We rent spraying equipment to farms and contractors. Units go to a new, often untrained user every week and come back muddy, knocked about and part-filled. We want a battery-powered agricultural spraying hexacopter for this fleet.

1. Carry 16 litres (16 kg) of water-based spray and fly for 10 minutes with a full load.
2. Run on two of the packs that our chargers already serve: 6-cell, 22.2 V, 22 Ah lithium, 90 × 206 × 72 mm, 2.55 kg each. A user swaps both without tools in about a minute.
3. Pack down for the van into a bay 1,200 × 1,100 × 700 mm high. One person does it without tools, and nothing comes loose that can be lost.
4. Weigh no more than 25 kg with packs and an empty tank, as two people lift it.
5. Take a 2 g landing on one side with a full tank, without repair.
6. Work in rain, dust and spray mist, and stand a gentle rinse with a hose after each rental.
7. Let our depot change a broken arm complete with its motor, or a propeller, within 20 minutes, using hex keys and no soldering.
8. Feed our own nozzle sets, which connect by 8 mm outside-diameter plastic hose. Empty the tank within one flight, and don't drip when spraying stops.
9. Fill through an opening of at least 70 mm that can be reached while the craft stands ready to fly, and keep straw and grit out of the pump.
10. We will take 2,000 a year. The aim is €4,500 each, complete with two packs.

Processes and suppliers are yours to choose.

---

**What the loads are**

1. **Mass.** I budget 20 kg dry. My estimate from the pieces is nearer 22.4 kg, still to be weighed, so I size for 22.4 + 16 = 38.4 kg, or 377 N. Each rotor then lifts 63 N in hover.
2. **Worst cases.** One rotor at its full 150 N sizes the arms. A 2 g landing on one side puts 38.4 × 9.81 × 2 / 2 = 377 N on each of two legs.

**Getting six rotors into a van bay**

3. **Rotor circle.** Propellers of 762 mm sit on a radius of 814 mm. Neighbouring shafts are also 814 mm apart, so the discs clear each other by 52 mm.
4. **Fold direction.** The arms fold sideways, in their own plane.
   - The rotor is 438 mm from the pivot and its pod has a radius of 45 mm. Folded down from 455 mm above the ground, it would reach 483 mm and hit the floor.
   - Folded up, it would stand 938 mm high, against 700 mm allowed.
   - Arms that pull off would be loose parts.
5. **Fold angle.** At 90° the pods would span about 1,280 mm. At 112° they span about 1,080 × 965 mm, and each outer tube snaps into a clip on the next arm.
6. **Fold lock.** Full thrust bends the joint with 150 N × 0.43 m = 65 N m. The 6 mm pivot pin alone would leave the arm free to swing, so the outer half lies in a half-pipe cradle and a threaded sleeve closes over both. The sleeve stops 3 mm short of the fork, which leaves travel to take up wear. Opened, it stays on the tube. Whether the nylon bears this moment is still to be worked out. Nothing in the model yet warns of an open sleeve; it needs a mark or switch.

**Carrying thrust into the body**

7. **Arms.** The inner tube is aluminium, 40 mm across flats with a 1.5 mm wall; the flats stop it turning. At the outer clamp it carries 150 × (814 − 155) = 99 N m. A round 40 × 1.5 mm tube, which is weaker, would see 59 MPa. The outer tube is bought carbon fibre, 35 × 32 mm, where mass costs most.
8. **Root clamps.** Two caps, 51 mm apart, hold each arm in one saddle. The outer cap is lifted with 150 × 665 / 51 + 150 = 2.1 kN, or 1.05 kN a screw. An M3 tightened to 0.8 N m gives about 1.3 kN, but with a quarter's scatter only 1.0 kN: the screw or its torque must grow.
9. **Plates.** The saddles are the webs between two flat aluminium plates. Carbon laminate would be some 40% lighter at equal thickness, but the price aim rules it out. The top plate is 2 mm. The bottom one is 3 mm because the legs root in it. In the 2 g landing, 377 N at a foot 165 mm outboard makes up to 62 N m a leg. The tank braces the legs and takes part of this; I estimate that about 30 N m reaches the plate, still to be tested; the plate's stress is to be worked out first.

**Lifting and steering**

10. **Rotor units.** Motor, controller, lamp and tube clamp are bought as one unit. Hover at the budgeted 36 kg takes at most 4,400 W / 6 / 288 rad/s = 2.5 N m at 2,750 rpm, and at 38.4 kg about 2.7 N m; the motor is rated at 2.8 N m and peaks at 6 N m. It drives the propeller directly. Its margin of some 3% rests on an estimated mass, and is too thin.
11. **Folding propellers.** At 4,000 rpm a blade pulls with about 1,800 N. Its shoulder screw is therefore held at both ends, in a milled hub below and a strap above. Four screws drop through the strap, so the propeller changes as a balanced unit.

| Axis | Need | Provision |
|---|---|---|
| Rotors | 2.7 N m in hover | 2.8 N m rated, 6 N m peak |
| Folds, locks, clips | moved by hand; 65 N m held | cradle and sleeve |
| Pump | 1.6 L/min | unit rated at 3.5 L/min |

**Sixteen litres between the legs**

12. **Where the tank hangs.** It could hang from the bottom plate, but then its 16 kg would pass through the leg roots in every landing. Instead it hangs from brackets on the legs, about 200 mm down, and loads them directly.
13. **Tank.** Rotomoulded HDPE gives a closed hollow in one piece and suits 2,000 a year. Its two-part mould can't release a thread, so both necks are injection-moulded and spin-welded on.
14. **Filling and spraying.** The filler stands 240 mm ahead of centre, clear of the shell, with a basket strainer. A check valve that opens at 0.3 bar ends the line; the full tank's head is only about 0.02 bar.
15. **Packs.** They ride on a tray on the tank. A spring pin lifts, the tray slides 20 mm back to a stop, lifts over its catches and comes out to the rear. Packs on the roof would need no tray bay, but would raise the craft and its weight.

**Power, leads and water**

16. **Supply.** The packs run in series at 44.4 V. Hover draws about 100 A; the motors' peaks add up to 420 A, so the pack plugs are rated at 450 A for 10 s. No fuse lies between packs and rotors, since a blown one would drop the craft.
17. **Leads.** Two power leads and one signal lead run inside each arm, with slack for the fold in the inner tube. A rubber guide keeps them off the tube's edge.
18. **Sealing.** Leads leave through rubber glands, and foam closes the leg openings.

**Making**

- Plates, hatch and tray: laser-cut sheet. Flat outlines need no tooling.
- Fold joints, sleeves, clips and skid tees: injection-moulded glass-filled nylon. Six identical arms make 12,000 of each joint piece a year. At close fits, draft is bored or reamed out, or straight pads bridge it.
- Shells: moulded ABS, painted, parted at the arms' plane.
- Saddles, leg sockets, tank brackets, keeper and hook: sawn from extruded profile.
- Hubs: milled. Hub straps: stamped. Posts and mast heads: turned. Inner tubes and skids: sawn.
- Clamp caps, mast feet and lead holders: cut from plate, then machined.
- Tank caps: moulded polypropylene with turned threads. Collars and glands: moulded rubber. Flat seals and guides: die-cut.
- Power and signal boards: FR4, made to this layout.
- Bought: carbon tubes, rotor units, blades, packs, pump, flight electronics, connectors and fasteners.

**Assembly and service**

1. Screw saddles and posts to the bottom plate; fit power board, lower shell and glands.
2. Build legs on the bench and screw them under the plate; add the skids.
3. Build arms on the bench, lay them in the open saddles, clamp and plug in.
4. Fit the top plate, then the signal board through its opening.
5. Complete the tank with pump and hose, and hang it.
6. Fit hatch, antennas and canopy, then the balanced propellers; latch the tray and plug in last.

To change an arm, unplug the packs, take off canopy and hatch, unplug the arm, remove one retaining screw, slacken four clamp screws and slide it out. Two of the arms also carry an antenna mast, which has to be moved to the new arm.

**Check against the brief**

1. Payload and flight time: to be tested. 4,400 W for 0.17 h takes 748 of 977 Wh, but the mass overrun eats into this and into spare thrust: at 38.4 kg, ten minutes take about 810 Wh. A full tank brings take-off to 38.4 kg, 2.4 kg over the budget; held to 36 kg, the craft would carry only 13.6 litres. Before release, 2.4 kg must come off or larger rotor units go on. The tank's usable volume is still to be worked out.
2. Packs: fit met, 180 mm wide in a 208 mm bay. Swap time to be tested. Do your chargers fit the packs' 10 mm sockets? If not, they need adapters.
3. Van bay: met, about 1,080 × 965 × 605 mm with antennas. No tools and no loose parts: met. An arm goes fully home only after the next has swung clear, so one person must first swing all six part way. That is to be tested, and needs a label.
4. Lifting mass: met on the estimate of 22.4 kg.
5. 2 g landing: to be tested.
6. Weather and rinsing: to be tested. The canopy laps the lower shell without a gasket, and is the weak spot under a hose. If it leaks, it needs a seal, which isn't in the model yet.
7. Repairs: hex keys and no soldering met; time to be tested, above all on the mast arms.
8. Spraying: hose size met by the check valve's 8 mm socket. Emptying time and dripping to be tested with your nozzles. The valve can't hold back the hose beyond it, so they need anti-drip valves of their own; please confirm.
9. Filling: opening and reach met, 81 mm at the strainer's mouth. Its 50 mesh holds back straw and coarse grit, but passes grains under about 0.3 mm; how the pump stands these is to be tested.
10. Price: not costed. Aluminium and phenolic sheet, six identical arms, bought rotor units and a rotomoulded tank serve it.

There is no stop button: the pilot cuts the motors by radio, and the pack plugs are the main switch.

design.py (build123d, millimetres) builds the pieces and their assembly, and ends with product, the parts list, where each made piece names the folder of its shop programs. Its other words: bodies: what moves as one, the first standing still; joins: how the copies of a body hold; joints: a tree, each at 0 in the pose drawn; stops: copies that meet at the end of a range; cables: drawn only; order: each copy with the way it comes from, and how far; show: about six seconds of the product at work; limbs: a latch, tab or flap that bends as part of its piece; carries: the load of its use; yearly: how many are made in a year; spec: the ratings, loads, sizes and flows of such a product; drives: what moves each axis; tools: tool points with their payload; balances: it walks, flies, swims or balances; tolerances: datums, sizes and fits that matter, by piece. Part 1 of 4:

FILE: design.py
"""Agricultural spraying hexacopter, 16 litres, with six arms that fold sideways. The nose points to +y."""
from functools import cache
from math import acos, cos, radians, sin, tan

from build123d import *


# ---- Layout
ARMS = range(6)
ARM_STEP = 60
ARM_Z = 455
ROTOR_R = 814
ROTOR_POSE = (-72, -11, 140, 60, 56, -57)
ROTOR_HAND = (-1, 1, -1, 1, -1, 1)  # 1 turns anticlockwise from above
CLIP_POSE = (-90, -172, -172, -172, -172, -42)
DRAFT = 1
CORE_DRAFT = 0.6
GRIP = 0.6  # by which rubber parts are tight on their seats
LEAD_IN = 0.5

# ---- Fasteners
M3, M4, M5, M6 = 3, 4, 5, 6
CLEAR = {M3: 3.4, M4: 4.2, M6: 6.6}
CAP_HEAD = {M3: (5.5, 2.5), M4: (7, 3), M6: (10, 5)}  # ISO 4762: head, key
BUTTON_HEAD = {M3: (5.7, 1.65, 2)}  # ISO 7380: head, height, key
SUNK_HEAD = {M3: (6.72, 1.86, 2)}  # ISO 10642: head, height, key
SHOULDER_D, SHOULDER_HEAD = 6, (10, 4.5, 3)  # ISO 7379 with an M5 thread: head, height, key
PLAIN_WASHER = {M3: (8, 3, 0.8), M6: (12, 6.4, 1.6)}  # outside, bore, thickness; the small one is captive on its screw
RIVET_D, RIVET_HOLE, RIVET_HEAD = 3.2, 3.3, 6.5  # ISO 15977
RIVET_SINK, RIVET_SUNK, RIVET_SAG = 6, 0.25, 0.15  # a flush rivet's countersink and depth; by how much a tube's curve holds a tail off
RIVET_NUT_D, RIVET_NUT_L, RIVET_NUT_SINK, RIVET_NUT_SUNK = 5, 9, 6.7, 0.45
WAVE_GAP = 0.7  # in which a wave washer presses
WAVE_WASHER = {M4: (9, 4.3, WAVE_GAP), M6: (12, 6.4, 0.5)}  # outside, bore, height; drawn as plain rings
STANDOFF_D = 4.2  # self-clinching, M3
NUT = {M3: (5.5, 2.4, 4), M4: (7, 3.2, 5), M5: (8, 4.7, 6.2)}  # flats, hexagon's height, height with the nylon ring
TAP_DRILL, TAP_DEPTH, TAP_DRILLED = 2.5, 7, 9  # blind M3 threads
COARSE_PITCH, COARSE_CREST = 4, 0.6  # the trapezoidal threads of the arm locks and the tank's necks
INSERT, PLUNGER_BUSH, INSERT_KNURL = (M3, 10, 8), (6, 10, 11), 0.5  # closed, heat-set: bore, seat, length; by how much the knurl is larger

# ---- Plates and arm roots; heights count from the arms' plane
PLATE_T = 2
PLATE_Z = 24  # inner faces
DECK_Z = PLATE_Z + PLATE_T
BOTTOM_PLATE_T = 3  # a leg's root bends it with 30 N m in a 2 g landing on one skid
UNDERSIDE_Z = -PLATE_Z - BOTTOM_PLATE_T
PLATE_QUARTER = [(155, 35), (140, 54), (118, 121), (52, 159), (31, 143)]
BOTTOM_QUARTER = [*PLATE_QUARTER[:2], (124, 117), *PLATE_QUARTER[3:]]  # wider over the legs' seals
PLATE_WINDOW, PLATE_WINDOWS, PLATE_OPENING_R = (32, 40), [(-124, 0), (124, 0), (0, 110)], 36
WELL_QUARTER = [(84, 30), (69, 38), (66, 59), (22, 84)]
HATCH_GAP = 1
HATCH_SLOTS = [(x, y) for x in (-30, 30) for y in (-40, -22, 22, 40)]
HATCH_SLOT = (22, 7)
HATCH_NOTCHES, HATCH_NOTCH_D = [(0, -83), (0, 83), (-83, 0), (83, 0)], 14
INNER_STATION, OUTER_STATION = 98, 149
CLAMP_PITCH = OUTER_STATION - INNER_STATION
CLAMP_T, SADDLE_W, CAP_W = 12, 67, 53
SADDLE_L = CLAMP_PITCH + CLAMP_T
SADDLE_FLANK = [(SADDLE_W / 2, -19), (26, -19), (24, -21), (15, -21), (23, -11), (23, -4), (26.5, -1), (26.5, 3), (SADDLE_W / 2, 13)]
SADDLE_LEDGE, CAP_FOOT, CAP_EAR, CAP_TOP = 9, 10, 19, 23.5
SEAT_PLAY, SEAT_LEAD_IN, SEAT_STOCK, CAP_PLAY = 0.4, 1, 0.4, 0.6
CLAMP_SCREW_V, PLATE_SCREW_V = 23.5, 30
KEY_HOLE_D, RETAINER_HOLE_D = 4.5, 6.5
POST_D, POST_AT, POST_THREAD, POST_CHAMFER = 6, (77, 19), 9, 0.3
WIRE_HOLE_D, WIRE_HOLES = 16, [(76, 44), (-76, 44), (0, -92)]
SHELL_BOSSES = [(x, y) for x in (-59, 59) for y in (-102, 102)]

# ---- Arms
TUBE_FLATS, TUBE_CORNERS, TUBE_WALL = 40, 45, 1.5
TUBE_START, TUBE_L = 80, 285
BOOM_D, BOOM_WALL, BOOM_START, BOOM_L = 35, 1.5, 386, 380
COLLAR_D, COLLAR_T, COLLAR_NECK, COLLAR_NECK_L = 57, 6, 49, 4
ARM_LEAD_D, ARM_LEAD_Z, THIN_LEAD_D, THROTTLE_LEAD_Z = 5, -6.5, 2, 4  # 12 AWG in braided sleeve

# ---- Fold joint; x counts from the fork's outer face
HINGE_R = 384
PIVOT, PIVOT_BORE, HINGE_SHOULDER, HINGE_THREAD = (-8, 22), SHOULDER_D + 0.1, 55, 9.5
FOLD = 112
SOCKET_START, SOCKET_WALL, SOCKET_BEAD = -68, 3, (0.7, 3)
SOCKET_FLOOR = TUBE_START + TUBE_L - HINGE_R
BUTT_X = -15
FORK_BACK, FORK_SIDES, FORK_HALF = -20.5, (-24.5, 33), 26
FORK_POCKETS = [[(-3, 2), (-3, 16), (-9, 13)], [(-18, 2), (-6, 2), (-12, 14)], [(-18, 7), (-14, 18), (-18, 23)], [(-18, 26), (-14, 23), (-10, 30), (-18, 30)]]
FORK_SHAFTS = [((-7.5, -16, 9, 12), 20), ((-16, -16, 4, 12), 20), ((-10.5, -4.5, 15, 7), 4)]  # x, y, length, width; depth
BARREL_D, BARREL_END, LUG_D = 40, 57, 13
BOOM_RIVET_X = 46  # under the lock sleeve
FOLD_PLAY = 0.2
BOND = 0.15  # glue gap on the diameter
WIRE_WAY_D = 30
CRADLE_D, CRADLE_CONE, CRADLE_L, CRADLE_TIP = 45, 34, 42, 43.6
LOCK_TURNS, LOCK_DEPTH, LOCK_PLAY, LOCK_TRAVEL = 4, 1.1, 0.15, 44
LOCK_RELIEF, LOCK_RELIEF_D = (20, 26), 47.8
SLEEVE_LEAD_IN, BARREL_LEAD_IN, LEAD_IN_RUN = 1.8, 1.2, 1.6  # they lift the sleeve, which hangs 2.6 low when it is off; length for each mm of rise
SLEEVE_START, SLEEVE_L, SLEEVE_D, SLEEVE_RIBS = 3, 53, 52, 30  # it starts clear of the fork, so that it can take up play and wear
HINGE_RIVETS = [(-58, 0), (-32, 0), (-58, 180), (-32, 180), (-58, -90), (-32, -90), (-58, 90)]  # x, turn about the arm from upright
BUNG_X, BUNG_D = -45, 10
CLIP_PIVOT, CLIP_LUG_D, CLIP_LUG_HALF, CLIP_EAR_Z = (-6, -31), 10, 12, 17
CLIP_STOWED, CLIP_HOLDS = -180, -38
CLIP_HEEL = (-0.7, 2.5, 10.5)  # back, front and reach of the heels that meet the fork's corner
CLIP_T, CLIP_REACH, CLIP_WALL, CLIP_MOUTH = 12, 62, 3.5, 32.8  # the tube comes out with 45 to 60 N
JAW_ROOT, JAW_ROOT_Z, JAW_FLEX = 48, 14, 3.1

# ---- Rotor pod; heights count from the arm's axis
POD_D, POD_BOTTOM, POD_RIM, POD_DECK = 90, -22, -18, 4
POD_CLAMP = (-88, BOOM_START + BOOM_L - ROTOR_R)
POD_CLAMP_D, POD_EAR = 41, 5
POD_RIVET_X = -74  # under the clamp
POD_SCREWS = [(x, y) for x in (-81, -67) for y in (-23, 23)]
COVER_SCREWS = [(x, y) for x in (-19, 19) for y in (-34, 34)]
BELL_D, BELL_Z, BELL_TOP = 89, 5, 42
STATOR_D, STATOR_H, STATOR_Z, STATOR_BORE, SLOTS, POLES = 81, 20, 10, 32, 36, 42
FLUX_RING_BORE, FLUX_RING_TOP, BELL_SPIGOT_T = 85.6, 32, 1
COIL_R, PHASE_LEADS, ESC = (28, 38), [(25, -6), (26, 0), (25, 6)], (60, 54, 8)
SHAFT_D, BEARING_D, BEARING_W, BEARING_Z = 12, 24, 6, (4, 27)  # bearings 6901
HUB_PCD, HUB_D, HUB_WEB, HUB_H, HUB_PAD_D = 23, 34, 5, 10, 20
BLADE_PIVOT, BLADE_ROOT_D, BLADE_ROOT_T, BLADE_CAMBER = 28, 24, 8, 0.055
WASHER_T, HUB_STRAP_T, HUB_STRAP_SINK, HUB_PILOT, HUB_KEY_HOLE = 0.5, 3, 6.6, SHAFT_D + 0.1, 6.2
PIN_SHOULDER, PIN_THREAD = 16, 6.5
PIN_SEAT = PIN_SHOULDER - WAVE_GAP - HUB_STRAP_T - BLADE_ROOT_T - 2 * WASHER_T  # the shoulder stands in the hub: a blade pulls with 1800 N at full speed
BLADE_Z = BELL_TOP + HUB_H + WASHER_T
HUB_STRAP_Z = BLADE_Z + BLADE_ROOT_T + WASHER_T
# From the pivot: station, chord ahead of and behind the axis, thickness, pitch angle
BLADE_ROWS = [(5, 10, 10, 7, 0), (14, 10, 11, 7, 0.5), (26, 12, 14, 7, 5), (50, 15, 30, 6, 16), (80, 18, 45, 5.5, 18), (130, 17, 43, 4.5, 13),
              (200, 14, 36, 3.6, 9), (280, 10, 27, 2.6, 7), (330, 7, 20, 2, 6), (353, 1, 14, 1.4, 5.5)]
AEROFOIL = [(0.04, 0.26), (0.15, 0.44), (0.35, 0.5), (0.65, 0.36), (1, 0.1)]  # share of the chord, of the thickness
BLADE_LEAD, BLADE_LAG = 140, 120

# ---- Shell; heights count from the seam, which lies in the arms' plane
SHELL_HALF = [(7, -174), (52, -166), (130, -121), (146, -58), (161, -39), (161, 39), (146, 58), (130, 121), (52, 166), (9, 185)]
SHELL_FACE = (161, 169.8, 169.8, 161, 169.8, 169.8)  # where each arm leaves it
SHELL_CORNER, SHELL_EDGE = 12, 5
CANOPY_WALL, SHELL_WALL, SHELL_FLOOR = 2, 3, 2.5
SKIRT_T, LIP_GAP, LIP_H, REVEAL = 1.3, 0.15, 11, 0.6
ROOF_TOP, ROOF_R = 62, 510
# Ridges on the roof: y, half width, height at the edge, height in the middle
SPINE = [(-178, 44, 19, 22), (-150, 52, 41, 44), (-110, 61, 58, 63), (-60, 68, 69, 76), (0, 68, 72, 80), (60, 56, 68, 75), (110, 40, 57, 61), (150, 26, 42, 45), (186, 16, 19, 21)]
REAR_CHEEK = [(-152, 58, 30, 35), (-110, 88, 46, 56), (-60, 110, 54, 68), (-10, 118, 56, 72), (50, 116, 54, 69)]
FRONT_CHEEK = [(-30, 108, 52, 66), (45, 108, 52, 66), (100, 86, 48, 56), (150, 50, 33, 37)]
CHEEK_END = ((116, 8, 55), (0.3, 0.7, 0.65))  # a point on the slanted face, and its normal
TUB_Z, BELLY_Z, BELLY_TAPER = -33, -52, 48
BELLY_HALF = [(48, -160), (120, -117), (133, -50), (133, 50), (120, 117), (30, 168)]
LEG_RECESS, LEG_WINDOW, LEG_WINDOW_R, LEG_WINDOW_X = (88, 46), (42, 39), 7, 110
LEG_SEAL_W, LEG_SEAL_T, LEG_SEAL_GAP = 3.5, 2, 1.4
RECESS_Z = UNDERSIDE_Z - LEG_SEAL_GAP
CANOPY_SCREW_Z, LIP_INSERT_D, LIP_INSERT_KNURL, LIP_INSERT_GRIP = 5.5, 4, 4.4, 1.5
SCREW_WELL_D, SCREW_WELL_WALL, SHELL_BOSS_D, SHELL_BOSS_BORE = 10, 2, 10, 5
GLAND_X, GLAND_HOLE, GLAND_RIM, GLAND_FLANGE_T = 86, (24, 60), 3, 2
GLAND_WAYS = {"GNSS": (91, 22), "whip": (91, -22), "pump": (92, 0)}
VENT, VENT_Z, VENT_SLOT, VENT_PITCH, VENT_SLOTS = (42, 14, 0.5), -43, 4, 7, 5
LAMP_Y, LAMP_Z, LAMP_LENS = -169.5, -12, (22, 10)

# ---- Electronics
POWER_BOARD_R, POWER_BOARD_T, POWER_BOARD_EAR = 75, 2, (178, 60)
SIGNAL_BOARD_R, SIGNAL_BOARD_T = 58, 1.6
SPACER_H = 6
STANDOFF_L = 8
STANDOFF_END = -PLATE_Z - STANDOFF_L
POWER_BOARD_Z = STANDOFF_END - POWER_BOARD_T
SIGNAL_BOARD_Z = -PLATE_Z + SPACER_H
SIGNAL_TOP = SIGNAL_BOARD_Z + SIGNAL_BOARD_T
BOARD_HOLES = [(x, y) for x in (-43, 43) for y in (-25, 25)]
XT90, XT90_PITCH, XT90_R = (10, 21, 16), 11, 66  # body of the XT90 socket
XT90_PLUG_H, XT90_PIN = 16, 4.5
GUIDE_T, GUIDE_HOLES = 5, [(-XT90_PITCH / 2, ARM_LEAD_Z), (XT90_PITCH / 2, ARM_LEAD_Z), (0, THROTTLE_LEAD_Z)]
GUIDE_DEPTH = 21  # in the tube; it leaves the arm's plug enough free lead to lift out of its socket
XT60, XT60_AT = (16, 8, 24), 110  # a mated XT60 pair, and how far down the leg it is tied
XT30, XT30_PITCH, XT30_Y = (10.2, 5.2, 20), 5, 66  # a mated XT30 pair
HEADER, HEADER_R = (5.8, 10, 10), 52  # JST XH, 3 poles, with its plug
BUS_HEADER, BUS_HEADER_Y = (22.4, 5.8, 10), 52  # JST XH, 8 poles
PACK_PAD, PACK_HOLE_D, POWER_HOLE_D = (82, 11), 6, 4.8
TAPE_T = 1
CONTROLLER, CONTROLLER_Y = (54, 40, 15), 8
POWER_MODULE, POWER_MODULE_Y = (40, 26, 12), -30
RECEIVER, RECEIVER_Y = (44, 26, 13), -128
REGULATOR, REGULATOR_Y = (47, 34, 24), 132
MAST_X, MAST_D, MAST_Z, MAST_L = 192, 12, 24, 66
MAST_FOOT_T, MAST_FOOT_TOP, MAST_BORE = 16, 34, MAST_D + 0.1
MAST_SEAT_D, MAST_SEAT_H, MAST_SEAT_T = 36, 16, 2.5
GNSS_D, GNSS_H, GNSS_LEAD_D, PUMP_LEAD_D = 60, 15, 2.5, 3
MAST_LEAD_Y, MAST_TIE_Z, TIE_W = 7.4, 56, 3.6
WHIP_L, WHIP_LEAN = 245, 9

# ---- Landing gear
LEG_X, LEG_Y, SPLAY = 113, 68, 22
CORNERS = [(1, -1), (-1, -1), (1, 1), (-1, 1)]  # the rear legs, then the front ones
LEG_D, LEG_WALL, LEG_L = 20, 1.5, 424
LEG_TOP = ARM_Z + UNDERSIDE_Z
CUSHION_D, CUSHION_BORE, CUSHION_L = 38, 19.5, 172
SKID_D, SKID_WALL, SKID_L = 20, 1.5, 524
LEG_RUN = (LEG_TOP - CUSHION_D / 2) / cos(radians(SPLAY))  # along the leg, to the skid's axis
RING_D, LEG_BORE, SLIT = 26, LEG_D + 0.05, 1.5
EAR_REACH, EAR_THIN, EAR_THICK, PINCH_X = 21, 4, 8, 16
LEG_SOCKET_L, LEG_SOCKET_PINCH = 40, (-26, -35)  # both screws lie below the belly
LEG_SOCKET_SCREWS, LEG_SOCKET_DEEPER = [(12, -12.5), (12, 12.5), (-15, 4.4)], 1
BRACKET_H, BRACKET_T, BRACKET_W, BRACKET_REACH, BRACKET_PINCH = 34, 10, 16, 34, (-10, 10)
LEG_SOCKET_PEG, BRACKET_PEG, PEG_HOLE = -16, 8, 3.1  # a screw's tip in a hole of the leg sets height and turn
TEE_L, TEE_H, TEE_FLOOR, TEE_EAR, TEE_PINCH, TEE_BOSS = 40, 48, 13, 5, (29, 41), 14.5
TEE_PINCH_Y, TEE_NUT_SEAT = 17, 2.4
LEG_FOOT = TEE_FLOOR - LEG_RUN
WRAP_L, WRAP_T = 175, 0.3
HOLDER_AT, HOLDER_H, HOLDER_EYES, HOLDER_WHIP = 72, 12, [(21, -8), (21, 8)], 22
LEAD_D, HOLDER_EYE_D, HOLDER_MOUTH, HOLDER_LOBE = 8, 11, 8.5, (20, 37)  # 6 AWG

# ---- Tank; heights count from its floor
TANK_Z, TANK_WALL, TANK_ROUND, TANK_BLEND = 142, 3, 12, 6
TANK_WAIST, TANK_DECK, TANK_TOP, NOSE_TOP, NOSE_FLOOR = 73, 138, 172, 162, 24
NOSE_START, NOSE_RISE = 144, 0.4  # the widest line climbs toward the nose
# The widest line inside the rounding: x, y, and the lean of the wall above the stretch that follows
HULL_LINE = [(-96, -183, 2), (96, -183, 8), (168, -112, 22), (168, 144, 18), (40, 192, 18), (-40, 192, 18), (-168, 144, 22), (-168, -112, 8)]
NOSE_LINE = [(-76, 144, 2), (76, 144, 2), (56, 262, 2), (24, 294, 2), (-24, 294, 2), (-56, 262, 2)]
BILGE, STERN, BOW, CHIN = (85, 22), (-164, 60), (160, 54), (176, 46)  # where each slope leaves the floor, and its angle
BAY_HALF = [(210, -230), (210, -106), (104, -106), (104, -34), (210, -34), (210, 34), (104, 34), (104, 124)]
SCOOPS = [((165, 0, 86), 0, 22, 34), ((133, -149, 82), -45, 8, 34)]  # foot of the scoop, bearing, lean, width
TROUGH, TROUGH_Y, TROUGH_DEPTH = (176, 170), -20, 7
LEDGE_Z, LEDGE_H, LEDGE_X, LEDGE_W, TONGUE_ROOM = 57, 33, 142, 36, 30
LEDGE_SLEEVE_D, LEDGE_HOLE, LEDGE_WASHER_T = 10, 12.5, 2  # the screw clamps the sleeve, and the hole leaves room for 1% of shrinkage
BRACKET_AT = (LEG_TOP - TANK_Z - LEDGE_Z - LEDGE_H - BRACKET_T) / cos(radians(SPLAY))  # along the leg
TANK_SCREW_X = LEG_X + BRACKET_AT * sin(radians(SPLAY)) - BRACKET_REACH
FILLER_Y, FILLER_D, FILLER_TOP = 240, 100, 190
OUTLET_Y, OUTLET_D, OUTLET_L, OUTLET_BORE = 98, 42, 18, 26
NECK_TURNS, NECK_DEPTH, NECK_PLAY, NECK_START = 2, 1.5, 0.35, -15  # the start counts from the cap's ceiling
NECK_FLANGE, NECK_BACKLASH = (3, 2.5), 0.45  # width and thickness; by which the gasket lifts the cap
CAP_RELIEF, CAP_RELIEF_DEPTH = (-8, -0.5), 2  # it keeps the gasket too
FILLER_BORE, FILLER_CAP_H, OUTLET_CAP_H, CAP_WALL = 84, 21, 17, 3
GASKET_T, FILLER_SQUEEZE, OUTLET_SQUEEZE = 3, 1, 0.4
# Outside and bore; they sit tight behind the caps' threads. The filler's sponge shuts with 100 N, or 2.4 N m
FILLER_GASKET, OUTLET_GASKET = ((neck + 2 * CAP_RELIEF_DEPTH + GRIP, bore) for neck, bore in ((FILLER_D, 89), (OUTLET_D, 35)))
G14_D, G14_PITCH, OUTLET_BOSS = 13.16, 1.337, 8  # G1/4
ELBOW_RING, ELBOW_GROOVE = (13, 1.5), (17, 1.2)  # bore and cord; diameter and depth
MARKER, MARKER_UP = (176, 42, 0.5), 21
TOP_INSERTS = [(x, y) for x in (-123, 123) for y in (-LEG_Y, LEG_Y)] + [(-42, 148), (42, 148)]
STERN_INSERT_X, STERN_INSERT = 39, (6.5, 6)
STERN_BOSS, STERN_FLANGE_T = (10, 7), 1  # a mould of two halves can't hold the rear inserts, so they sit in welded bosses
PUMP_Y, PUMP_AXIS, PUMP_FOOT_T = -146, -20, 3
PUMP_D, PUMP_L, PUMP_HEAD = 36, 76, (-32, -54)
PUMP_HEAD_SCREWS = [(0, 20), (-19, 4), (19, 4), (-22, -18), (22, -18)]
PUMP_FACE = [(26, -22), (20, 22)]
PUMP_FEET = [(x, y) for x in (-31, 31) for y in (4, 50)]
PUMP_PORT, PUMP_BARB_D, PUMP_ELBOW_X = (-44, -9), 10, 46
HOSE_D, HOSE_BORE = 8, 5.5
ELBOW_D, ELBOW_L, ELBOW_STOP, OUTLET_DROP = 15, 18, 6, 13
DRIP_VALVE_L = 34
OUTLET_CAP_Z = OUTLET_SQUEEZE - GASKET_T - OUTLET_L
OUTLET_ELBOW_Z = OUTLET_CAP_Z - OUTLET_BOSS - OUTLET_DROP
FILLER_CAP_Z = FILLER_TOP + GASKET_T - FILLER_SQUEEZE
CROWN_D, VENT_D, VENT_H, TETHER_T = 24, 5, 6, 2

# ---- Battery tray, as fitted for flight
PACK, PACK_Y = (90, 206, 72), -12
TRAY_HALF = [(30, -194), (36, -152), (54, -134), (97, -134), (97, 92), (84, 102)]
TRAY_Z, TRAY_T = TANK_Z + TANK_DECK, 3
STRAP_W, STRAP_T, STRAP_Y = 20, 1.5, (PACK_Y - 55, PACK_Y + 55)
TRAY_TRAVEL, PLUNGER_Y, PLUNGER_LIFT, CATCH_Y = 20, -174, 5, 109
TRAY_SLOT, TRAY_END_PLAY = TRAY_T + 0.5, 1.5  # room for the scatter of the tank's shrinkage
HOOK_Y, HOOK_W, HOOK_FOOT, HOOK_NOSE, HOOK_SCREW_X, HOOK_FUNNEL = -143, 30, 10, 7, 10, 7.5
PLUNGER_PIN, PLUNGER_SPIGOT, PLUNGER_SCREW_Y, PLUNGER_FLANGE = 5, 8, 13, 4
CATCH = (80, 29, 6)
PLUG_AT, PLUG_TILT, PLUG_L, BOOT_L = (84, -205, 258), 25, 24, 16
PLUG_BODY, PLUG_PITCH, PLUG_PIN = (15, 30), 14, 10  # larger than XT90, for the 420 A of all six motors at their peak


# ================================================================ Shared outlines and forms
def mirrored(half):
    """A closed outline from its right half."""
    return half + [(-x, y) for x, y in reversed(half) if x]


def quartered(quarter):
    """A closed outline from its first quarter."""
    return mirrored([(x, -y) for x, y in reversed(quarter)] + quarter)


def turned(point, angle):
    x, y = point
    a = radians(angle)
    return x * cos(a) - y * sin(a), x * sin(a) + y * cos(a)


def slope(angle):
    return tan(radians(angle))


def outline(points, radius, inset=0):
    """A polygon with round corners."""
    with BuildSketch() as plan:
        Polygon(*points, align=None)
        fillet(plan.vertices(), radius)
        if inset:
            offset(amount=-inset)
    return plan.sketch


def half_section(*points):
    """(radius, z) corners, to revolve about z."""
    with BuildSketch(Plane.XZ) as section:
        Polygon(*points, align=None)
    return section.sketch


def disc(d, z=0, at=((0, 0),), bore=0, plane=Plane.XY):
    """Circles or rings at a height over a plane."""
    with BuildSketch(plane.offset(z)) as discs:
        with Locations(*at):
            Circle(d / 2)
            if bore:
                Circle(bore / 2, mode=Mode.SUBTRACT)
    return discs.sketch


def pad(w, h, z=0, at=((0, 0),), radius=0, plane=Plane.XY):
    """Rectangles at a height over a plane."""
    with BuildSketch(plane.offset(z)) as pads:
        with Locations(*at):
            RectangleRounded(w, h, radius) if radius else Rectangle(w, h)
    return pads.sketch


def wrapped(*sketches):
    """What a band drawn tight round some outlines encloses."""
    with BuildSketch() as inside:
        make_hull([edge for sketch in sketches for edge in sketch.edges()])
    return inside.sketch


def blind_threads(plane, at, toward, deeper=0):
    """M3 holes in a face, drilled on past the thread."""
    with BuildPart() as holes:
        extrude(disc(M3, -toward, at, plane=plane), toward * (TAP_DEPTH + deeper + 1))
        extrude(disc(TAP_DRILL, 0, at, plane=plane), toward * (TAP_DRILLED + deeper))
    return holes.part


@cache
def coarse_thread(d, depth, play=0, start=0, angle=360):
    """Up to one turn of a thread that stands on a diameter, with flanks at 30 degrees; with play, the groove in which it runs."""
    root, crest = d / 2 - 0.3, d / 2 + depth + play
    narrow = COARSE_CREST / 2 + play
    wide = narrow + (crest - root) * slope(30)
    with BuildPart() as thread_turn:
        with BuildLine() as path:
            Helix(COARSE_PITCH, COARSE_PITCH * angle / 360, root)
        sweep(half_section((root, -wide), (crest, -narrow), (crest, narrow), (root, wide)), path.line, is_frenet=True)
    return Pos(0, 0, COARSE_PITCH * start / 360) * Rot(0, 0, start) * thread_turn.part


def tube_section(grow=0):
    """The inner arm: four flats with round corners."""
    with BuildSketch() as section:
        Rectangle(TUBE_FLATS + 2 * grow, TUBE_FLATS + 2 * grow)
        Circle(TUBE_CORNERS / 2 + grow, mode=Mode.INTERSECT)
        fillet(section.vertices(), 5 + grow)
    return section.sketch


def tube_seat(grow=0):
    """A clamp's seat: it grips the arm's round corners, close to the screws, and has play at the flats."""
    with BuildSketch() as seat:
        Rectangle(TUBE_FLATS + SEAT_PLAY + 2 * grow, TUBE_FLATS + SEAT_PLAY + 2 * grow)
        Circle(TUBE_CORNERS / 2 + grow, mode=Mode.INTERSECT)
        fillet(seat.vertices(), 5 + grow)
    return seat.sketch


def seat_mouth():
    """The lead-in of a seat that is open toward +y."""
    wide = (TUBE_FLATS + SEAT_PLAY) / 2 + LEAD_IN
    with BuildSketch() as mouth:
        Polygon(*mirrored([(wide - 2, SADDLE_LEDGE - 4), (wide + 0.5, SADDLE_LEDGE + 1)]), align=None)
    return mouth.sketch


def seat_chamfers(length):
    """The lead-ins on both faces of a root clamp."""
    with BuildPart() as chamfers:
        extrude(Plane.XY.offset(-length / 2) * tube_seat(SEAT_LEAD_IN), SEAT_LEAD_IN + 0.5, taper=45)
        mirror(about=Plane.XY)
    return chamfers.part


def ridge(rows, inset):
    """A crowned ridge along y with flanks at 45 degrees."""
    flank = 24
    with BuildPart() as form:
        for y, half, edge, top in rows:
            half, edge, top = half - 0.4 * inset, edge - inset, top - inset
            with BuildSketch(Plane.XZ.offset(-y)) as section:
                with BuildLine():
                    Polyline((-half, edge), (-half - flank, edge - flank), (half + flank, edge - flank), (half, edge))
                    ThreePointArc((half, edge), (0, top), (-half, edge))
                make_face()
                fillet(section.vertices().group_by(Axis.Y)[-1], SHELL_EDGE - inset)
        loft()
    return form.part


@cache
def canopy_form(inset):
    """The canopy's outer body, or with an inset the room under it."""
    point, normal = CHEEK_END
    with BuildPart() as cheek:
        add(ridge(REAR_CHEEK, inset))
        for side in (-1, 1):
            split(bisect_by=Plane((side * point[0], *point[1:]), z_dir=(side * normal[0], *normal[1:])).offset(-inset), keep=Keep.BOTTOM)
    with BuildPart() as ridges:
        add(ridge(SPINE, inset))
        add(cheek.part)
        add(ridge(FRONT_CHEEK, inset))
        extrude(Plane.XY.offset(20) * outline(mirrored(SHELL_HALF), SHELL_CORNER, 6), 80, mode=Mode.INTERSECT)
    with BuildPart() as form:
        extrude(outline(mirrored(SHELL_HALF), SHELL_CORNER, inset), ROOF_TOP + 5, taper=DRAFT)
        with Locations((0, 0, ROOF_TOP - ROOF_R)):
            Sphere(ROOF_R - inset, rotation=(0, 90, 0), mode=Mode.INTERSECT)
        fillet(form.faces().filter_by(GeomType.SPHERE)[0].edges(), SHELL_EDGE - inset)
        add(ridges.part)
    return form.part


@cache
def shell_form(wall, floor):
    """The lower shell's outer body, or with wall and floor the room in it."""
    with BuildPart() as belly:
        plan = outline(mirrored(BELLY_HALF), 40, floor / cos(radians(BELLY_TAPER)) - floor * slope(BELLY_TAPER))
        extrude(-(Plane.XY.offset(TUB_Z + floor) * plan).face(), TUB_Z - BELLY_Z, taper=BELLY_TAPER)
        fillet(belly.edges().group_by(Axis.Z)[0], 8 - floor)
    with BuildPart() as form:
        extrude(-outline(mirrored(SHELL_HALF), SHELL_CORNER, wall).face(), -TUB_Z - floor, taper=DRAFT)
        fillet(form.edges().group_by(Axis.Z)[0], SHELL_EDGE - 1 - floor)
        add(belly.part)
        recesses = [(x * (LEG_X + 16), y * LEG_Y) for x in (-1, 1) for y in (-1, 1)]
        extrude(pad(LEG_RECESS[0] + 2 * floor, LEG_RECESS[1] + 2 * floor, BELLY_Z - 1, recesses, 6 + floor),
                RECESS_Z - SHELL_FLOOR + floor - BELLY_Z + 1, taper=2, mode=Mode.SUBTRACT)
    return form.part


def facing(point, bearing, lean):
    """A plane that looks toward a bearing and is tipped up by lean."""
    return Plane(point, z_dir=(*turned((cos(radians(lean)), 0), bearing), sin(radians(lean))))


def rounded_block(planes, radius):
    """All that lies behind the planes, grown by a radius."""
    with BuildPart() as block:
        Box(900, 900, 700)
        for plane in planes:
            split(bisect_by=plane, keep=Keep.BOTTOM)
        offset(amount=radius, kind=Kind.ARC)
    return block.part


def waist_z(y):
    return TANK_WAIST + NOSE_RISE * max(y - NOSE_START, 0)


def tank_walls(line):
    """The walls above and below the tank's widest line."""
    planes = []
    for (x0, y0, lean), (x1, y1, _) in zip(line, line[1:] + line[:1]):
        a, b = Vector(x0, y0, waist_z(y0)), Vector(x1, y1, waist_z(y1))
        out = Vector(y1 - y0, x0 - x1).normalized()
        planes += [Plane(a, z_dir=out.rotate(Axis(a, b - a), -tip)) for tip in (lean, -2)]
    return planes


def hollow(plan, depth, taper, inset):
    """What a hollow takes out of the tank: it opens upward from its floor plan, and its floor's edge is round."""
    with BuildPart() as tool:
        with BuildSketch(Plane.XY.offset(depth), mode=Mode.PRIVATE) as mouth:
            add(plan)
            offset(amount=(depth + inset) * slope(taper) + inset * slope(45 - taper / 2))
        extrude(-mouth.sketch.face(), depth + inset, taper=taper)
        fillet(tool.edges().group_by(Axis.Z)[0], TANK_BLEND + inset)
    return tool.part


@cache
def tank_form(inset):
    """The tank's outer body, or with an inset the room in it."""
    def skin(point, bearing, lean):
        return facing(point, bearing, lean).offset(-TANK_ROUND)

    hull = tank_walls(HULL_LINE) + [
        skin((0, 0, TANK_TOP), 0, 90), skin((0, 0, 0), 0, -90), skin((BILGE[0], 0, 0), 0, BILGE[1] - 90), skin((-BILGE[0], 0, 0), 180, BILGE[1] - 90),
        skin((0, STERN[0], 0), -90, STERN[1] - 90), skin((0, BOW[0], 0), 90, BOW[1] - 90)]
    nose = tank_walls(NOSE_LINE) + [skin((0, 0, NOSE_TOP), 0, 90), skin((0, CHIN[0], 0), 90, CHIN[1] - 90), skin((0, 0, NOSE_FLOOR), 0, -90)]
    hollows = [(Pos(side * x, y, z) * Rot(0, 0, 90 + side * (bearing - 90)) * Rot(0, -lean, 0)
                * hollow(outline([(0, -w / 2), (30, -w / 2 - 30), (30, w / 2 + 30), (0, w / 2)], 10), 100, 2, inset), TANK_BLEND + 2)
               for (x, y, z), bearing, lean, w in SCOOPS for side in (-1, 1)]
    hollows += [(Pos(0, 0, TANK_DECK) * hollow(outline(mirrored(BAY_HALF), 14), 45, 6, inset), TANK_BLEND),
                (Pos(0, TROUGH_Y, TANK_DECK - TROUGH_DEPTH) * hollow(pad(*TROUGH, radius=14), 16, 40, inset), TANK_BLEND)]
    under, over = Rot(180, 0, 0) * hollow(pad(88, LEDGE_W, radius=10), 70, 5, inset), Pos(0, 0, LEDGE_H) * hollow(pad(80, TONGUE_ROOM, radius=10), 100, 2, inset)
    hollows += [(Pos(x * (LEDGE_X + 40), y * LEG_Y, LEDGE_Z) * tool, TANK_BLEND) for x, y in CORNERS for tool in (under, over)]
    with BuildPart() as form:
        add(rounded_block(hull, TANK_ROUND - inset))
        for tool, radius in hollows:
            add(tool, mode=Mode.SUBTRACT)
            fillet(form.edges(Select.NEW), radius - inset)
        add(rounded_block(nose, TANK_ROUND - inset))
        fillet(form.edges(Select.NEW), TANK_BLEND + inset)
        add([place * dimple(size, inset) for place, size in tank_dimples()], mode=Mode.SUBTRACT)
        add([place * ledge_hole(inset) for place in tank_ledges()], mode=Mode.SUBTRACT)
    return form.part


def tank_ledges():
    """The undersides of the four ledges by which the tank hangs."""
    return [Pos(x * TANK_SCREW_X, y * LEG_Y, LEDGE_Z) for x, y in CORNERS]


def ledge_hole(inset):
    """Two pins that meet at the parting; the tank's wall closes round them."""
    r = LEDGE_HOLE / 2 + inset
    with BuildPart() as pins:
        revolve(half_section((0, -1), (r + 0.5, -1), (r, TANK_WAIST - LEDGE_Z), (r + 0.5, LEDGE_H + 1), (0, LEDGE_H + 1)))
    return pins.part


@cache
def dimple(size, inset):
    """The seat of an insert; the tank's wall closes over it."""
    _, d, length = size
    with BuildPart() as pin:
        extrude(disc(d + 2 * inset), -length - inset)
        if inset:
            fillet(pin.edges().group_by(Axis.Z)[0], inset)
            revolve(half_section((0, 0.5 - inset), (d / 2 + inset + 1.8, 0.5 - inset), (d / 2 + inset - 0.5, -inset - 1.8), (0, -inset - 1.8)))
    return pin.part


def tank_dimples():
    """Where each insert sits, its z pointing out of the tank, and its sizes."""
    return ([(Pos(x, PUMP_Y + y, 0) * Rot(180, 0, 0), INSERT) for x, y in PUMP_FEET]
            + [(Pos(0, y, TANK_DECK), size) for y, size in ((CATCH_Y, INSERT), (PLUNGER_Y, PLUNGER_BUSH))]
            + [(Pos(x, HOOK_Y, TANK_DECK), INSERT) for x in (-HOOK_SCREW_X, HOOK_SCREW_X)]
            + [(Pos(x, y, TANK_TOP), INSERT) for x, y in TOP_INSERTS])


def at_arms(points):
    """Points (along, across) of one arm, repeated on all six."""
    return [turned(p, ARM_STEP * k) for k in ARMS for p in points]


def clamp_points(across):
    """A pair of points on each of the twelve root clamps."""
    return at_arms([(u, v) for u in (INNER_STATION, OUTER_STATION) for v in (-across, across)])


def leg_screw_points():
    return [(x * (LEG_X + u), y * LEG_Y + x * v) for x, y in CORNERS for u, v in LEG_SOCKET_SCREWS]


@cache
def canopy_screw_seats():
    """Six seats on the canopy's skirt, z outward."""
    rim = outline(mirrored(SHELL_HALF), SHELL_CORNER).bounding_box()
    a, b = Vector(SHELL_HALF[6]), Vector(SHELL_HALF[7])
    middle, out = (a + b) / 2, (b - a).cross(Vector(0, 0, 1))
    seats = [((0, rim.min.Y), Vector(0, -1)), ((0, rim.max.Y), Vector(0, 1))]
    seats += [((x * middle.X, y * middle.Y), Vector(x * out.X, y * out.Y)) for x, y in CORNERS]
    return [Plane((*p, CANOPY_SCREW_Z), z_dir=n.normalized() + Vector(0, 0, slope(DRAFT))).offset(-CANOPY_SCREW_Z * slope(DRAFT)) for p, n in seats]


def arm_openings():
    return [Rot(0, 0, ARM_STEP * k) * disc(COLLAR_NECK, SHELL_FACE[k] - 8, plane=Plane.YZ).face() for k in ARMS]


def screw_wells():
    """The hollows in the belly in which the lower shell's screws sit."""
    with BuildPart() as wells:
        extrude(disc(SCREW_WELL_D, BELLY_Z, SHELL_BOSSES), STANDOFF_END - BELLY_Z, taper=DRAFT)
    return wells.solids()


def leg_windows():
    return [(x * LEG_WINDOW_X, y * LEG_Y) for x, y in CORNERS]


def vent_seat():
    """The middle of the belly's rear slope, z outward."""
    point = (0, BELLY_HALF[0][1] + (TUB_Z - VENT_Z) * slope(BELLY_TAPER), VENT_Z)
    return Plane(point, (1, 0, 0), facing(point, -90, -BELLY_TAPER).z_dir)


def stern_face():
    """The tank's rear wall, at its widest line."""
    face = facing((0, HULL_LINE[0][1], TANK_WAIST), -90, HULL_LINE[0][2]).offset(TANK_ROUND)
    return Plane(face.origin, (1, 0, 0), face.z_dir)


def stern_inserts():
    """Six accessory threads in the tank's rear walls, z outward."""
    under = Plane((0, STERN[0], 0), (1, 0, 0), facing((0, 0, 0), -90, STERN[1] - 90).z_dir)
    return [face.location * Pos(x, up) for face, up in ((stern_face(), 49), (under, 15), (under, 44)) for x in (-STERN_INSERT_X, STERN_INSERT_X)]


# ================================================================ Body
def make_canopy(drilled=True):
    with BuildPart() as canopy:
        add(canopy_form(0))
        add(canopy_form(CANOPY_WALL), mode=Mode.SUBTRACT)
        extrude(outline(mirrored(SHELL_HALF), SHELL_CORNER, SKIRT_T), LIP_H + 0.5, taper=DRAFT, mode=Mode.SUBTRACT)  # laps the lower shell's lip
        extrude(arm_openings(), 12, mode=Mode.SUBTRACT)
        if drilled:
            extrude([disc(CLEAR[M3], 1, plane=seat).face() for seat in canopy_screw_seats()], -5, mode=Mode.SUBTRACT)
    return canopy.part


def make_lower_shell(drilled=True):
    with BuildPart() as lip:
        extrude(outline(mirrored(SHELL_HALF), SHELL_CORNER, SKIRT_T + LIP_GAP), LIP_H, taper=DRAFT)
        mouth = Plane.XY.offset(LIP_H) * outline(mirrored(SHELL_HALF), SHELL_CORNER, SHELL_WALL - LIP_H * slope(DRAFT))
        extrude(-mouth.face(), LIP_H, taper=DRAFT, mode=Mode.SUBTRACT)
        for k in ARMS:
            extrude(-(Rot(0, 0, ARM_STEP * k) * pad(20, COLLAR_NECK + 8, LIP_H, [(SHELL_FACE[k], 0)])).face(), LIP_H, taper=5, mode=Mode.SUBTRACT)
    with BuildPart() as shell:
        add(shell_form(0, 0))
        add(shell_form(SHELL_WALL, SHELL_FLOOR), mode=Mode.SUBTRACT)
        extrude(pad(400, 400) - outline(mirrored(SHELL_HALF), SHELL_CORNER, REVEAL), -REVEAL, mode=Mode.SUBTRACT)  # the seam's groove
        add(lip.part)
        extrude(arm_openings(), 12, mode=Mode.SUBTRACT)
        floor = BELLY_Z + SHELL_FLOOR
        extrude(disc(SCREW_WELL_D + 2 * SCREW_WELL_WALL, floor, SHELL_BOSSES), STANDOFF_END - BELLY_Z, taper=DRAFT)
        extrude(disc(SHELL_BOSS_D, STANDOFF_END, SHELL_BOSSES), UNDERSIDE_Z - STANDOFF_END, taper=DRAFT)  # bears on the bottom plate
        add(screw_wells(), mode=Mode.SUBTRACT)
        # The standoffs pass through, and take the screws' preload
        extrude([-bore for bore in disc(SHELL_BOSS_BORE + 0.4, UNDERSIDE_Z, SHELL_BOSSES).faces()], UNDERSIDE_Z - STANDOFF_END, taper=2, mode=Mode.SUBTRACT)
        extrude(pad(*LEG_WINDOW, RECESS_Z, leg_windows(), LEG_WINDOW_R), -SHELL_FLOOR, mode=Mode.SUBTRACT)
        extrude(pad(*GLAND_HOLE, BELLY_Z, [(-GLAND_X, 0), (GLAND_X, 0)], 6), SHELL_FLOOR, mode=Mode.SUBTRACT)
        with BuildSketch(Plane.XY.offset(VENT_Z + 6), mode=Mode.PRIVATE) as slots:  # behind the breather
            with Locations((0, vent_seat().origin.Y)), GridLocations(VENT_PITCH, 0, VENT_SLOTS, 1):
                Circle(VENT_SLOT / 2)
        extrude([-slot for slot in slots.sketch.faces()], 9, taper=2, mode=Mode.SUBTRACT)
        extrude(disc(3, BELLY_Z), SHELL_FLOOR, mode=Mode.SUBTRACT)  # drain
        extrude(pad(*LAMP_LENS, -SHELL_HALF[0][1], [(0, LAMP_Z)], 4, Plane.XZ), -10, mode=Mode.SUBTRACT)
        if drilled:
            extrude([disc(LIP_INSERT_D, plane=seat).face() for seat in canopy_screw_seats()], -6, mode=Mode.SUBTRACT)
    return shell.part


def make_bottom_plate():
    with BuildPart() as plate:
        with BuildSketch():
            add(outline(quartered(BOTTOM_QUARTER), 6))
            with Locations(*clamp_points(PLATE_SCREW_V), *at_arms([POST_AT]), *leg_screw_points()):
                Circle(CLEAR[M3] / 2, mode=Mode.SUBTRACT)
            with Locations(*BOARD_HOLES, *SHELL_BOSSES):
                Circle(STANDOFF_D / 2, mode=Mode.SUBTRACT)
            with PolarLocations(XT90_R, len(ARMS)):
                RectangleRounded(XT90[0] + 3, XT90[1] + 3, 2, mode=Mode.SUBTRACT)
            with Locations((0, -XT30_Y), (0, XT30_Y)):
                RectangleRounded(XT30[0] + 3, XT30[1] + 3, 2, mode=Mode.SUBTRACT)
            with Locations(*WIRE_HOLES):
                Circle(WIRE_HOLE_D / 2, mode=Mode.SUBTRACT)
            with Locations(*PLATE_WINDOWS):
                RectangleRounded(*PLATE_WINDOW, 8, mode=Mode.SUBTRACT)
            Circle(PLATE_OPENING_R, mode=Mode.SUBTRACT)  # air for the power board, and the way to its fuses
        extrude(amount=BOTTOM_PLATE_T)
    return plate.part


def make_top_plate():
    with BuildPart() as plate:
        with BuildSketch():
            add(outline(quartered(PLATE_QUARTER), 6))
            add(outline(quartered(WELL_QUARTER), 5), mode=Mode.SUBTRACT)
            with Locations(*clamp_points(PLATE_SCREW_V), *leg_screw_points()):
                Circle(CLEAR[M3] / 2, mode=Mode.SUBTRACT)
            with Locations(*clamp_points(CLAMP_SCREW_V)):  # the key reaches the clamp screws
                Circle(KEY_HOLE_D / 2, mode=Mode.SUBTRACT)
            with PolarLocations(INNER_STATION, len(ARMS)):
                Circle(RETAINER_HOLE_D / 2, mode=Mode.SUBTRACT)
        extrude(amount=PLATE_T)
    return plate.part


def make_hatch():
    with BuildPart() as hatch:
        with BuildSketch():
            add(outline(quartered(WELL_QUARTER), 5, HATCH_GAP))
            with Locations(*at_arms([POST_AT])):
                Circle(CLEAR[M3] / 2, mode=Mode.SUBTRACT)
            with Locations(*HATCH_SLOTS):
                SlotOverall(*HATCH_SLOT, mode=Mode.SUBTRACT)
                RectangleRounded(10, HATCH_SLOT[1] + 4, 1, mode=Mode.SUBTRACT)
            with Locations(*HATCH_NOTCHES):
                Circle(HATCH_NOTCH_D / 2, mode=Mode.SUBTRACT)
        extrude(amount=PLATE_T)
    return hatch.part


def saddle_section():
    with BuildSketch() as section:
        add(outline(mirrored([(SADDLE_W / 2, -PLATE_Z), *SADDLE_FLANK, (SADDLE_W / 2, PLATE_Z)]), 1.2))
        with Locations((0, SADDLE_LEDGE + PLATE_Z)):
            RectangleRounded(CAP_W + CAP_PLAY, 2 * PLATE_Z, 1.2, mode=Mode.SUBTRACT)
        add([tube_seat(), seat_mouth()], mode=Mode.SUBTRACT)
    return section.sketch


def make_clamp_saddle():
    """It carries both caps of an arm, and its walls are the webs between the two plates."""
    with BuildPart() as saddle:
        extrude(saddle_section(), SADDLE_L / 2, both=True)
        add(seat_chamfers(SADDLE_L), mode=Mode.SUBTRACT)
        for v, height, inward in ((PLATE_SCREW_V, PLATE_Z, 1), (PLATE_SCREW_V, -PLATE_Z, -1), (CLAMP_SCREW_V, SADDLE_LEDGE, 1)):
            add(blind_threads(Plane.XZ.offset(-height), [(x * v, z * CLAMP_PITCH / 2) for x, z in CORNERS], inward), mode=Mode.SUBTRACT)
    return saddle.part


def cap_blank():
    with BuildSketch() as blank:
        with Locations((0, (CAP_FOOT + CAP_EAR) / 2)):
            RectangleRounded(CAP_W, CAP_EAR - CAP_FOOT, 1)
        with Locations((0, CAP_EAR)):
            Trapezoid(40, CAP_TOP - CAP_EAR, 45, align=(Align.CENTER, Align.MIN))
        add(tube_seat(-SEAT_STOCK), mode=Mode.SUBTRACT)
    return blank.sketch


def make_clamp_cap():
    with BuildPart() as cap:
        extrude(cap_blank(), CLAMP_T / 2, both=True)
        extrude(tube_seat(), CLAMP_T, both=True, mode=Mode.SUBTRACT)
        add(seat_chamfers(CLAMP_T), mode=Mode.SUBTRACT)
        extrude(disc(CLEAR[M3], 0, [(-CLAMP_SCREW_V, 0), (CLAMP_SCREW_V, 0)], plane=Plane.XZ), -CAP_TOP, mode=Mode.SUBTRACT)
        extrude(disc(M3, plane=Plane.XZ), -CAP_TOP, mode=Mode.SUBTRACT)  # retaining screw
    return cap.part


def make_limit_post():
    with BuildPart() as post:
        Cylinder(POST_D / 2, 2 * PLATE_Z)
        chamfer(post.edges().filter_by(GeomType.CIRCLE), POST_CHAMFER)
        for end in (-PLATE_Z, PLATE_Z):
            extrude(disc(M3, end), POST_THREAD, both=True, mode=Mode.SUBTRACT)
            extrude(disc(TAP_DRILL, end), POST_THREAD + 2, both=True, mode=Mode.SUBTRACT)
    return post.part


def make_arm_collar():
    with BuildPart() as collar:
        extrude(disc(COLLAR_D), COLLAR_T)
        fillet(collar.edges().group_by(Axis.Z)[-1], 3)
        extrude(disc(COLLAR_NECK + GRIP), -COLLAR_NECK_L)
        extrude(tube_section(-GRIP / 2), COLLAR_T, both=True, mode=Mode.SUBTRACT)
    return collar.part


def make_cable_gland():  # a knife slits it from each hole to the rim, so that the leads go in with their plugs on
    """As fitted: the leads have widened its holes. z = 0 is the belly's outside."""
    def plan(grow, z):
        return pad(GLAND_HOLE[0] + 2 * grow, GLAND_HOLE[1] + 2 * grow, z, [(GLAND_X, 0)], 6 + grow)

    x, y = PACK_PAD
    with BuildPart() as gland:
        extrude(plan(GLAND_RIM, 0), -GLAND_FLANGE_T)
        fillet(gland.edges().group_by(Axis.Z)[0], 1.5)
        extrude(plan(GRIP / 2, 0), SHELL_FLOOR)
        extrude(plan(GRIP, SHELL_FLOOR), 1.5, taper=40)  # the bead catches behind the floor
        for d, at in ((LEAD_D, [(x, -y), (x, y)]), (GNSS_LEAD_D, [GLAND_WAYS["GNSS"], GLAND_WAYS["whip"]]), (PUMP_LEAD_D, [GLAND_WAYS["pump"]])):
            extrude(disc(d, 0, at), 5, both=True, mode=Mode.SUBTRACT)
    return gland.part


def make_sealing_pin():  # shuts the left gland's spare hole
    with BuildPart() as pin:
        extrude(disc(PUMP_LEAD_D + GRIP), 8)
        chamfer(pin.edges().group_by(Axis.Z)[-1], LEAD_IN)
        extrude(disc(2 * PUMP_LEAD_D), -1.5)
    return pin.part


def make_leg_seal():
    with BuildPart() as seal:
        extrude(pad(*(side + 2 * LEG_SEAL_W for side in LEG_WINDOW), radius=LEG_WINDOW_R + LEG_SEAL_W), LEG_SEAL_T)
        extrude(pad(*LEG_WINDOW, radius=LEG_WINDOW_R), LEG_SEAL_T, mode=Mode.SUBTRACT)
    return seal.part


# ================================================================ Arms
def make_inner_tube():
    with BuildPart() as tube:
        extrude(Plane.YZ * tube_section(), TUBE_L)
        extrude(Plane.YZ * tube_section(-TUBE_WALL), TUBE_L, mode=Mode.SUBTRACT)
        for x, turn, d in inner_tube_holes():
            extrude(Rot(turn, 0, 0) * disc(d, 0, [(x, 0)]), TUBE_FLATS, mode=Mode.SUBTRACT)
    return tube.part

def inner_tube_holes():
    """Place along the tube, turn about it, and size."""
    hinge = HINGE_R - TUBE_START
    return [(hinge + x, turn, RIVET_HOLE) for x, turn in HINGE_RIVETS] + [(INNER_STATION - TUBE_START, 0, CLEAR[M3]), (hinge + BUNG_X, 0, BUNG_D)]


def lead_guide_outline():
    return tube_section(GRIP / 2 - TUBE_WALL)


def make_lead_guide():  # slit with a knife like the cable gland
    """It stands in the arm's inner end, just past the retaining screw, and holds the leads clear of that screw and of the tube's edge."""
    with BuildPart() as guide:
        extrude(lead_guide_outline(), GUIDE_T)
        extrude(disc(ARM_LEAD_D, 0, GUIDE_HOLES), GUIDE_T, mode=Mode.SUBTRACT)
    return guide.part


def pin_hole(at, d, half):
    """A pivot hole as two drafted pins mould it, with stock for the reamer."""
    r = d / 2 - 0.15
    with BuildPart() as pins:
        revolve(half_section((0, -half), (r, -half), (r - half * slope(CORE_DRAFT), 0), (r, half), (0, half)))
    return Pos(at) * pins.part


def socket_core(d, depth):
    """A tube's socket as moulded below z = 0: drafted, with a lead-in and with stock for boring."""
    r = d / 2 - 0.05
    with BuildPart() as core:
        revolve(half_section((0, 0), (0, -depth), (r - depth * slope(CORE_DRAFT), -depth), (r, -LEAD_IN), (r + LEAD_IN, 0)))
    return core.part


def hinge_socket_core():
    """The socket for the inner tube: drafted, with four straight pads under the rivets."""
    depth = SOCKET_FLOOR - SOCKET_START
    with BuildPart() as core:
        extrude(Plane.YZ.offset(SOCKET_START) * tube_section(BOND + depth * slope(CORE_DRAFT)), depth, taper=CORE_DRAFT)
        for turn in range(0, 360, 90):
            extrude(Rot(turn, 0, 0) * pad(5, 2, SOCKET_START + 3, [(0, TUBE_FLATS / 2 + 1.03)], plane=Plane.YZ), depth, mode=Mode.SUBTRACT)
    return core.part


def hinge_cradle_core():
    """The room in which the knuckle swings: drafted, with three straight pads for it to lie on. A wall behind the pivot ends the fold."""
    length = CRADLE_L - BUTT_X
    r = (BARREL_D + FOLD_PLAY) / 2 + length * slope(CORE_DRAFT)
    stop = [Vector(PIVOT) + Vector(turned((s, BARREL_D / 2 - PIVOT[1]), FOLD)) for s in (7, 20)]
    with BuildPart() as core:
        with BuildSketch(Plane.YZ.offset(CRADLE_L), mode=Mode.PRIVATE) as mouth:
            Circle(r)
            Rectangle(FORK_SIDES[1] + 3, 2 * r, align=(Align.MIN, Align.CENTER))
        extrude(-mouth.sketch.face(), length, taper=CORE_DRAFT)
        for turn in (0, 90, 180):
            extrude(Rot(turn, 0, 0) * pad(5, 2, BUTT_X, [(0, BARREL_D / 2 + 1.08)], plane=Plane.YZ), length, mode=Mode.SUBTRACT)
        with BuildSketch():
            Polygon((BUTT_X - 1, stop[0].Y - 0.3), stop[0], stop[1], (BUTT_X - 1, stop[1].Y), align=None)
        extrude(amount=FORK_HALF, both=True, mode=Mode.SUBTRACT)
    return core.part


def make_hinge_base(drilled=True):
    half, (low, high) = TUBE_FLATS / 2 + SOCKET_WALL, FORK_SIDES
    lean = half * slope(DRAFT)
    with BuildPart() as cradle:
        revolve(Rot(0, 90, 0) * half_section((0, -2), (CRADLE_D / 2, -2), (CRADLE_D / 2, CRADLE_CONE), (CRADLE_TIP / 2, CRADLE_L), (0, CRADLE_L)), Axis.X)
        chamfer(cradle.edges().filter_by(GeomType.CIRCLE).sort_by(Axis.X)[-1], LEAD_IN)
        add([Plane.YZ.offset(SLEEVE_START + COARSE_PITCH * (turn + 0.25)) * coarse_thread(CRADLE_D, LOCK_DEPTH, 0, 60, 240) for turn in range(LOCK_TURNS)])
        split(bisect_by=Plane((0, 6, 0), z_dir=(0.1, 1, 0)), keep=Keep.BOTTOM)
    with BuildPart() as pockets:
        for corners in FORK_POCKETS:
            extrude(-(Plane.XY.offset(FORK_HALF) * outline(corners, 0.8)).face(), 3, taper=DRAFT)
        for (x, y, w, h), depth in FORK_SHAFTS:
            extrude(-pad(w, h, FORK_HALF, [(x, y)], 1.5).face(), depth, taper=DRAFT)
        extrude(disc(CRADLE_D + 1.4, plane=Plane.YZ), FORK_BACK, mode=Mode.SUBTRACT)
        mirror(about=Plane.XY)
    with BuildPart() as base:
        for bead, length in ((0, FORK_BACK - SOCKET_START + 2), SOCKET_BEAD):
            with BuildSketch(Plane.YZ.offset(SOCKET_START)):
                Polygon(*mirrored([(half + bead - lean, -half - bead), (half + bead, 0), (half + bead - lean, half + bead)]), align=None)
                Circle(TUBE_CORNERS / 2 + SOCKET_WALL + bead, mode=Mode.INTERSECT)
            extrude(amount=length)
        extrude(pad(-FORK_BACK, high - low, 0, [(FORK_BACK / 2, (low + high) / 2)], 3), FORK_HALF, both=True, taper=DRAFT)
        with BuildSketch(mode=Mode.PRIVATE) as lug:
            with Locations(CLIP_PIVOT):
                Circle(CLIP_LUG_D / 2)
                Rectangle(4, 8, align=(Align.CENTER, Align.MIN))
        extrude(lug.sketch, CLIP_LUG_HALF, taper=DRAFT)
        extrude(-lug.sketch.face(), CLIP_LUG_HALF - WAVE_GAP, taper=DRAFT)
        add(pin_hole(CLIP_PIVOT, CLEAR[M4], CLIP_LUG_HALF), mode=Mode.SUBTRACT)
        add(cradle.part)
        add([hinge_socket_core(), hinge_cradle_core(), pockets.part], mode=Mode.SUBTRACT)
        extrude(disc(WIRE_WAY_D + 2, SOCKET_FLOOR, plane=Plane.YZ), BUTT_X - SOCKET_FLOOR, taper=3, mode=Mode.SUBTRACT)
        extrude(disc(BUNG_D, 0, [(BUNG_X, 0)]), FORK_HALF, mode=Mode.SUBTRACT)
        if drilled:
            extrude(disc(PIVOT_BORE, 0, [PIVOT]), FORK_HALF, both=True, mode=Mode.SUBTRACT)
            extrude(disc(CLEAR[M4], 0, [CLIP_PIVOT]), FORK_HALF, both=True, mode=Mode.SUBTRACT)
            for x, turn in HINGE_RIVETS:
                extrude(Rot(turn, 0, 0) * disc(CLEAR[M3], 0, [(x, 0)]), FORK_HALF, mode=Mode.SUBTRACT)
    return base.part


def knuckle_cores():
    """The wire way and the tube's socket, as moulded."""
    floor = BOOM_START - HINGE_R
    return [extrude(disc(WIRE_WAY_D + 1.5, BUTT_X, plane=Plane.YZ), floor - BUTT_X, taper=CORE_DRAFT, mode=Mode.PRIVATE),
            Plane.YZ.offset(BARREL_END) * socket_core(BOOM_D, BARREL_END - floor)]


def make_hinge_knuckle(drilled=True):
    r = BARREL_D / 2
    with BuildPart() as knuckle:
        revolve(Rot(0, 90, 0) * half_section((0, BUTT_X), (r - 1, BUTT_X), (r, PIVOT[0] - 1), (r, BARREL_END - LEAD_IN_RUN * BARREL_LEAD_IN),
                                             (r - BARREL_LEAD_IN, BARREL_END), (0, BARREL_END)), Axis.X)
        with BuildSketch():
            with Locations(PIVOT):
                Circle(LUG_D / 2)
                Rectangle(4, PIVOT[1] - 4, align=(Align.CENTER, Align.MAX))
        extrude(amount=r, both=True, taper=DRAFT)
        add([*knuckle_cores(), pin_hole(PIVOT, PIVOT_BORE, r)], mode=Mode.SUBTRACT)
        if drilled:
            extrude(disc(BOOM_D + BOND, BOOM_START - HINGE_R, plane=Plane.YZ), BARREL_END, mode=Mode.SUBTRACT)
            extrude(disc(PIVOT_BORE, 0, [PIVOT]), r, both=True, mode=Mode.SUBTRACT)
            with Locations(*boom_rivet_seats()):
                CounterSinkHole(RIVET_HOLE / 2, RIVET_SINK / 2, r / 2, 90)
    return knuckle.part


def boom_rivet_seats():
    """On both sides of the knuckle's barrel, where the rotor's thrust doesn't strain the tube; z outward."""
    return [Rot(turn, 0, 0) * Pos(BOOM_RIVET_X, 0, BARREL_D / 2) for turn in (-90, 90)]


def make_boom():
    """Its three rivet holes are drilled in one jig, and set the rotor's axis upright."""
    with BuildPart() as boom:
        extrude(disc(BOOM_D, bore=BOOM_D - 2 * BOOM_WALL, plane=Plane.YZ), BOOM_L)
        chamfer(boom.edges().filter_by(GeomType.CIRCLE).group_by(SortBy.RADIUS)[-1], LEAD_IN)
        extrude(disc(RIVET_HOLE, 0, [(HINGE_R + BOOM_RIVET_X - BOOM_START, 0)], plane=Plane.XZ), BOOM_D, both=True, mode=Mode.SUBTRACT)
        extrude(disc(RIVET_HOLE, 0, [(ROTOR_R + POD_RIVET_X - BOOM_START, 0)]), -BOOM_D, mode=Mode.SUBTRACT)
    return boom.part


def sleeve_bore(threaded):
    """(radius, z) from the nose down to the mouth; its cone closes the cradle on the knuckle."""
    bore, nose, cone = CRADLE_D / 2 + LOCK_PLAY, (BARREL_D + FOLD_PLAY) / 2, CRADLE_L - SLEEVE_START
    close = (CRADLE_D - CRADLE_TIP) / 2 / (CRADLE_L - CRADLE_CONE)
    neck, throat = (bore, bore) if threaded else (bore - 0.6, bore - 0.2)
    mouth = bore + SLEEVE_LEAD_IN
    return [(nose, SLEEVE_L), (nose + 0.1, cone + 5), (CRADLE_TIP / 2 - close, cone + 1), (neck, cone - (neck - CRADLE_TIP / 2) / close),
            (throat, LEAD_IN_RUN * (mouth - throat)), (mouth, 0)]
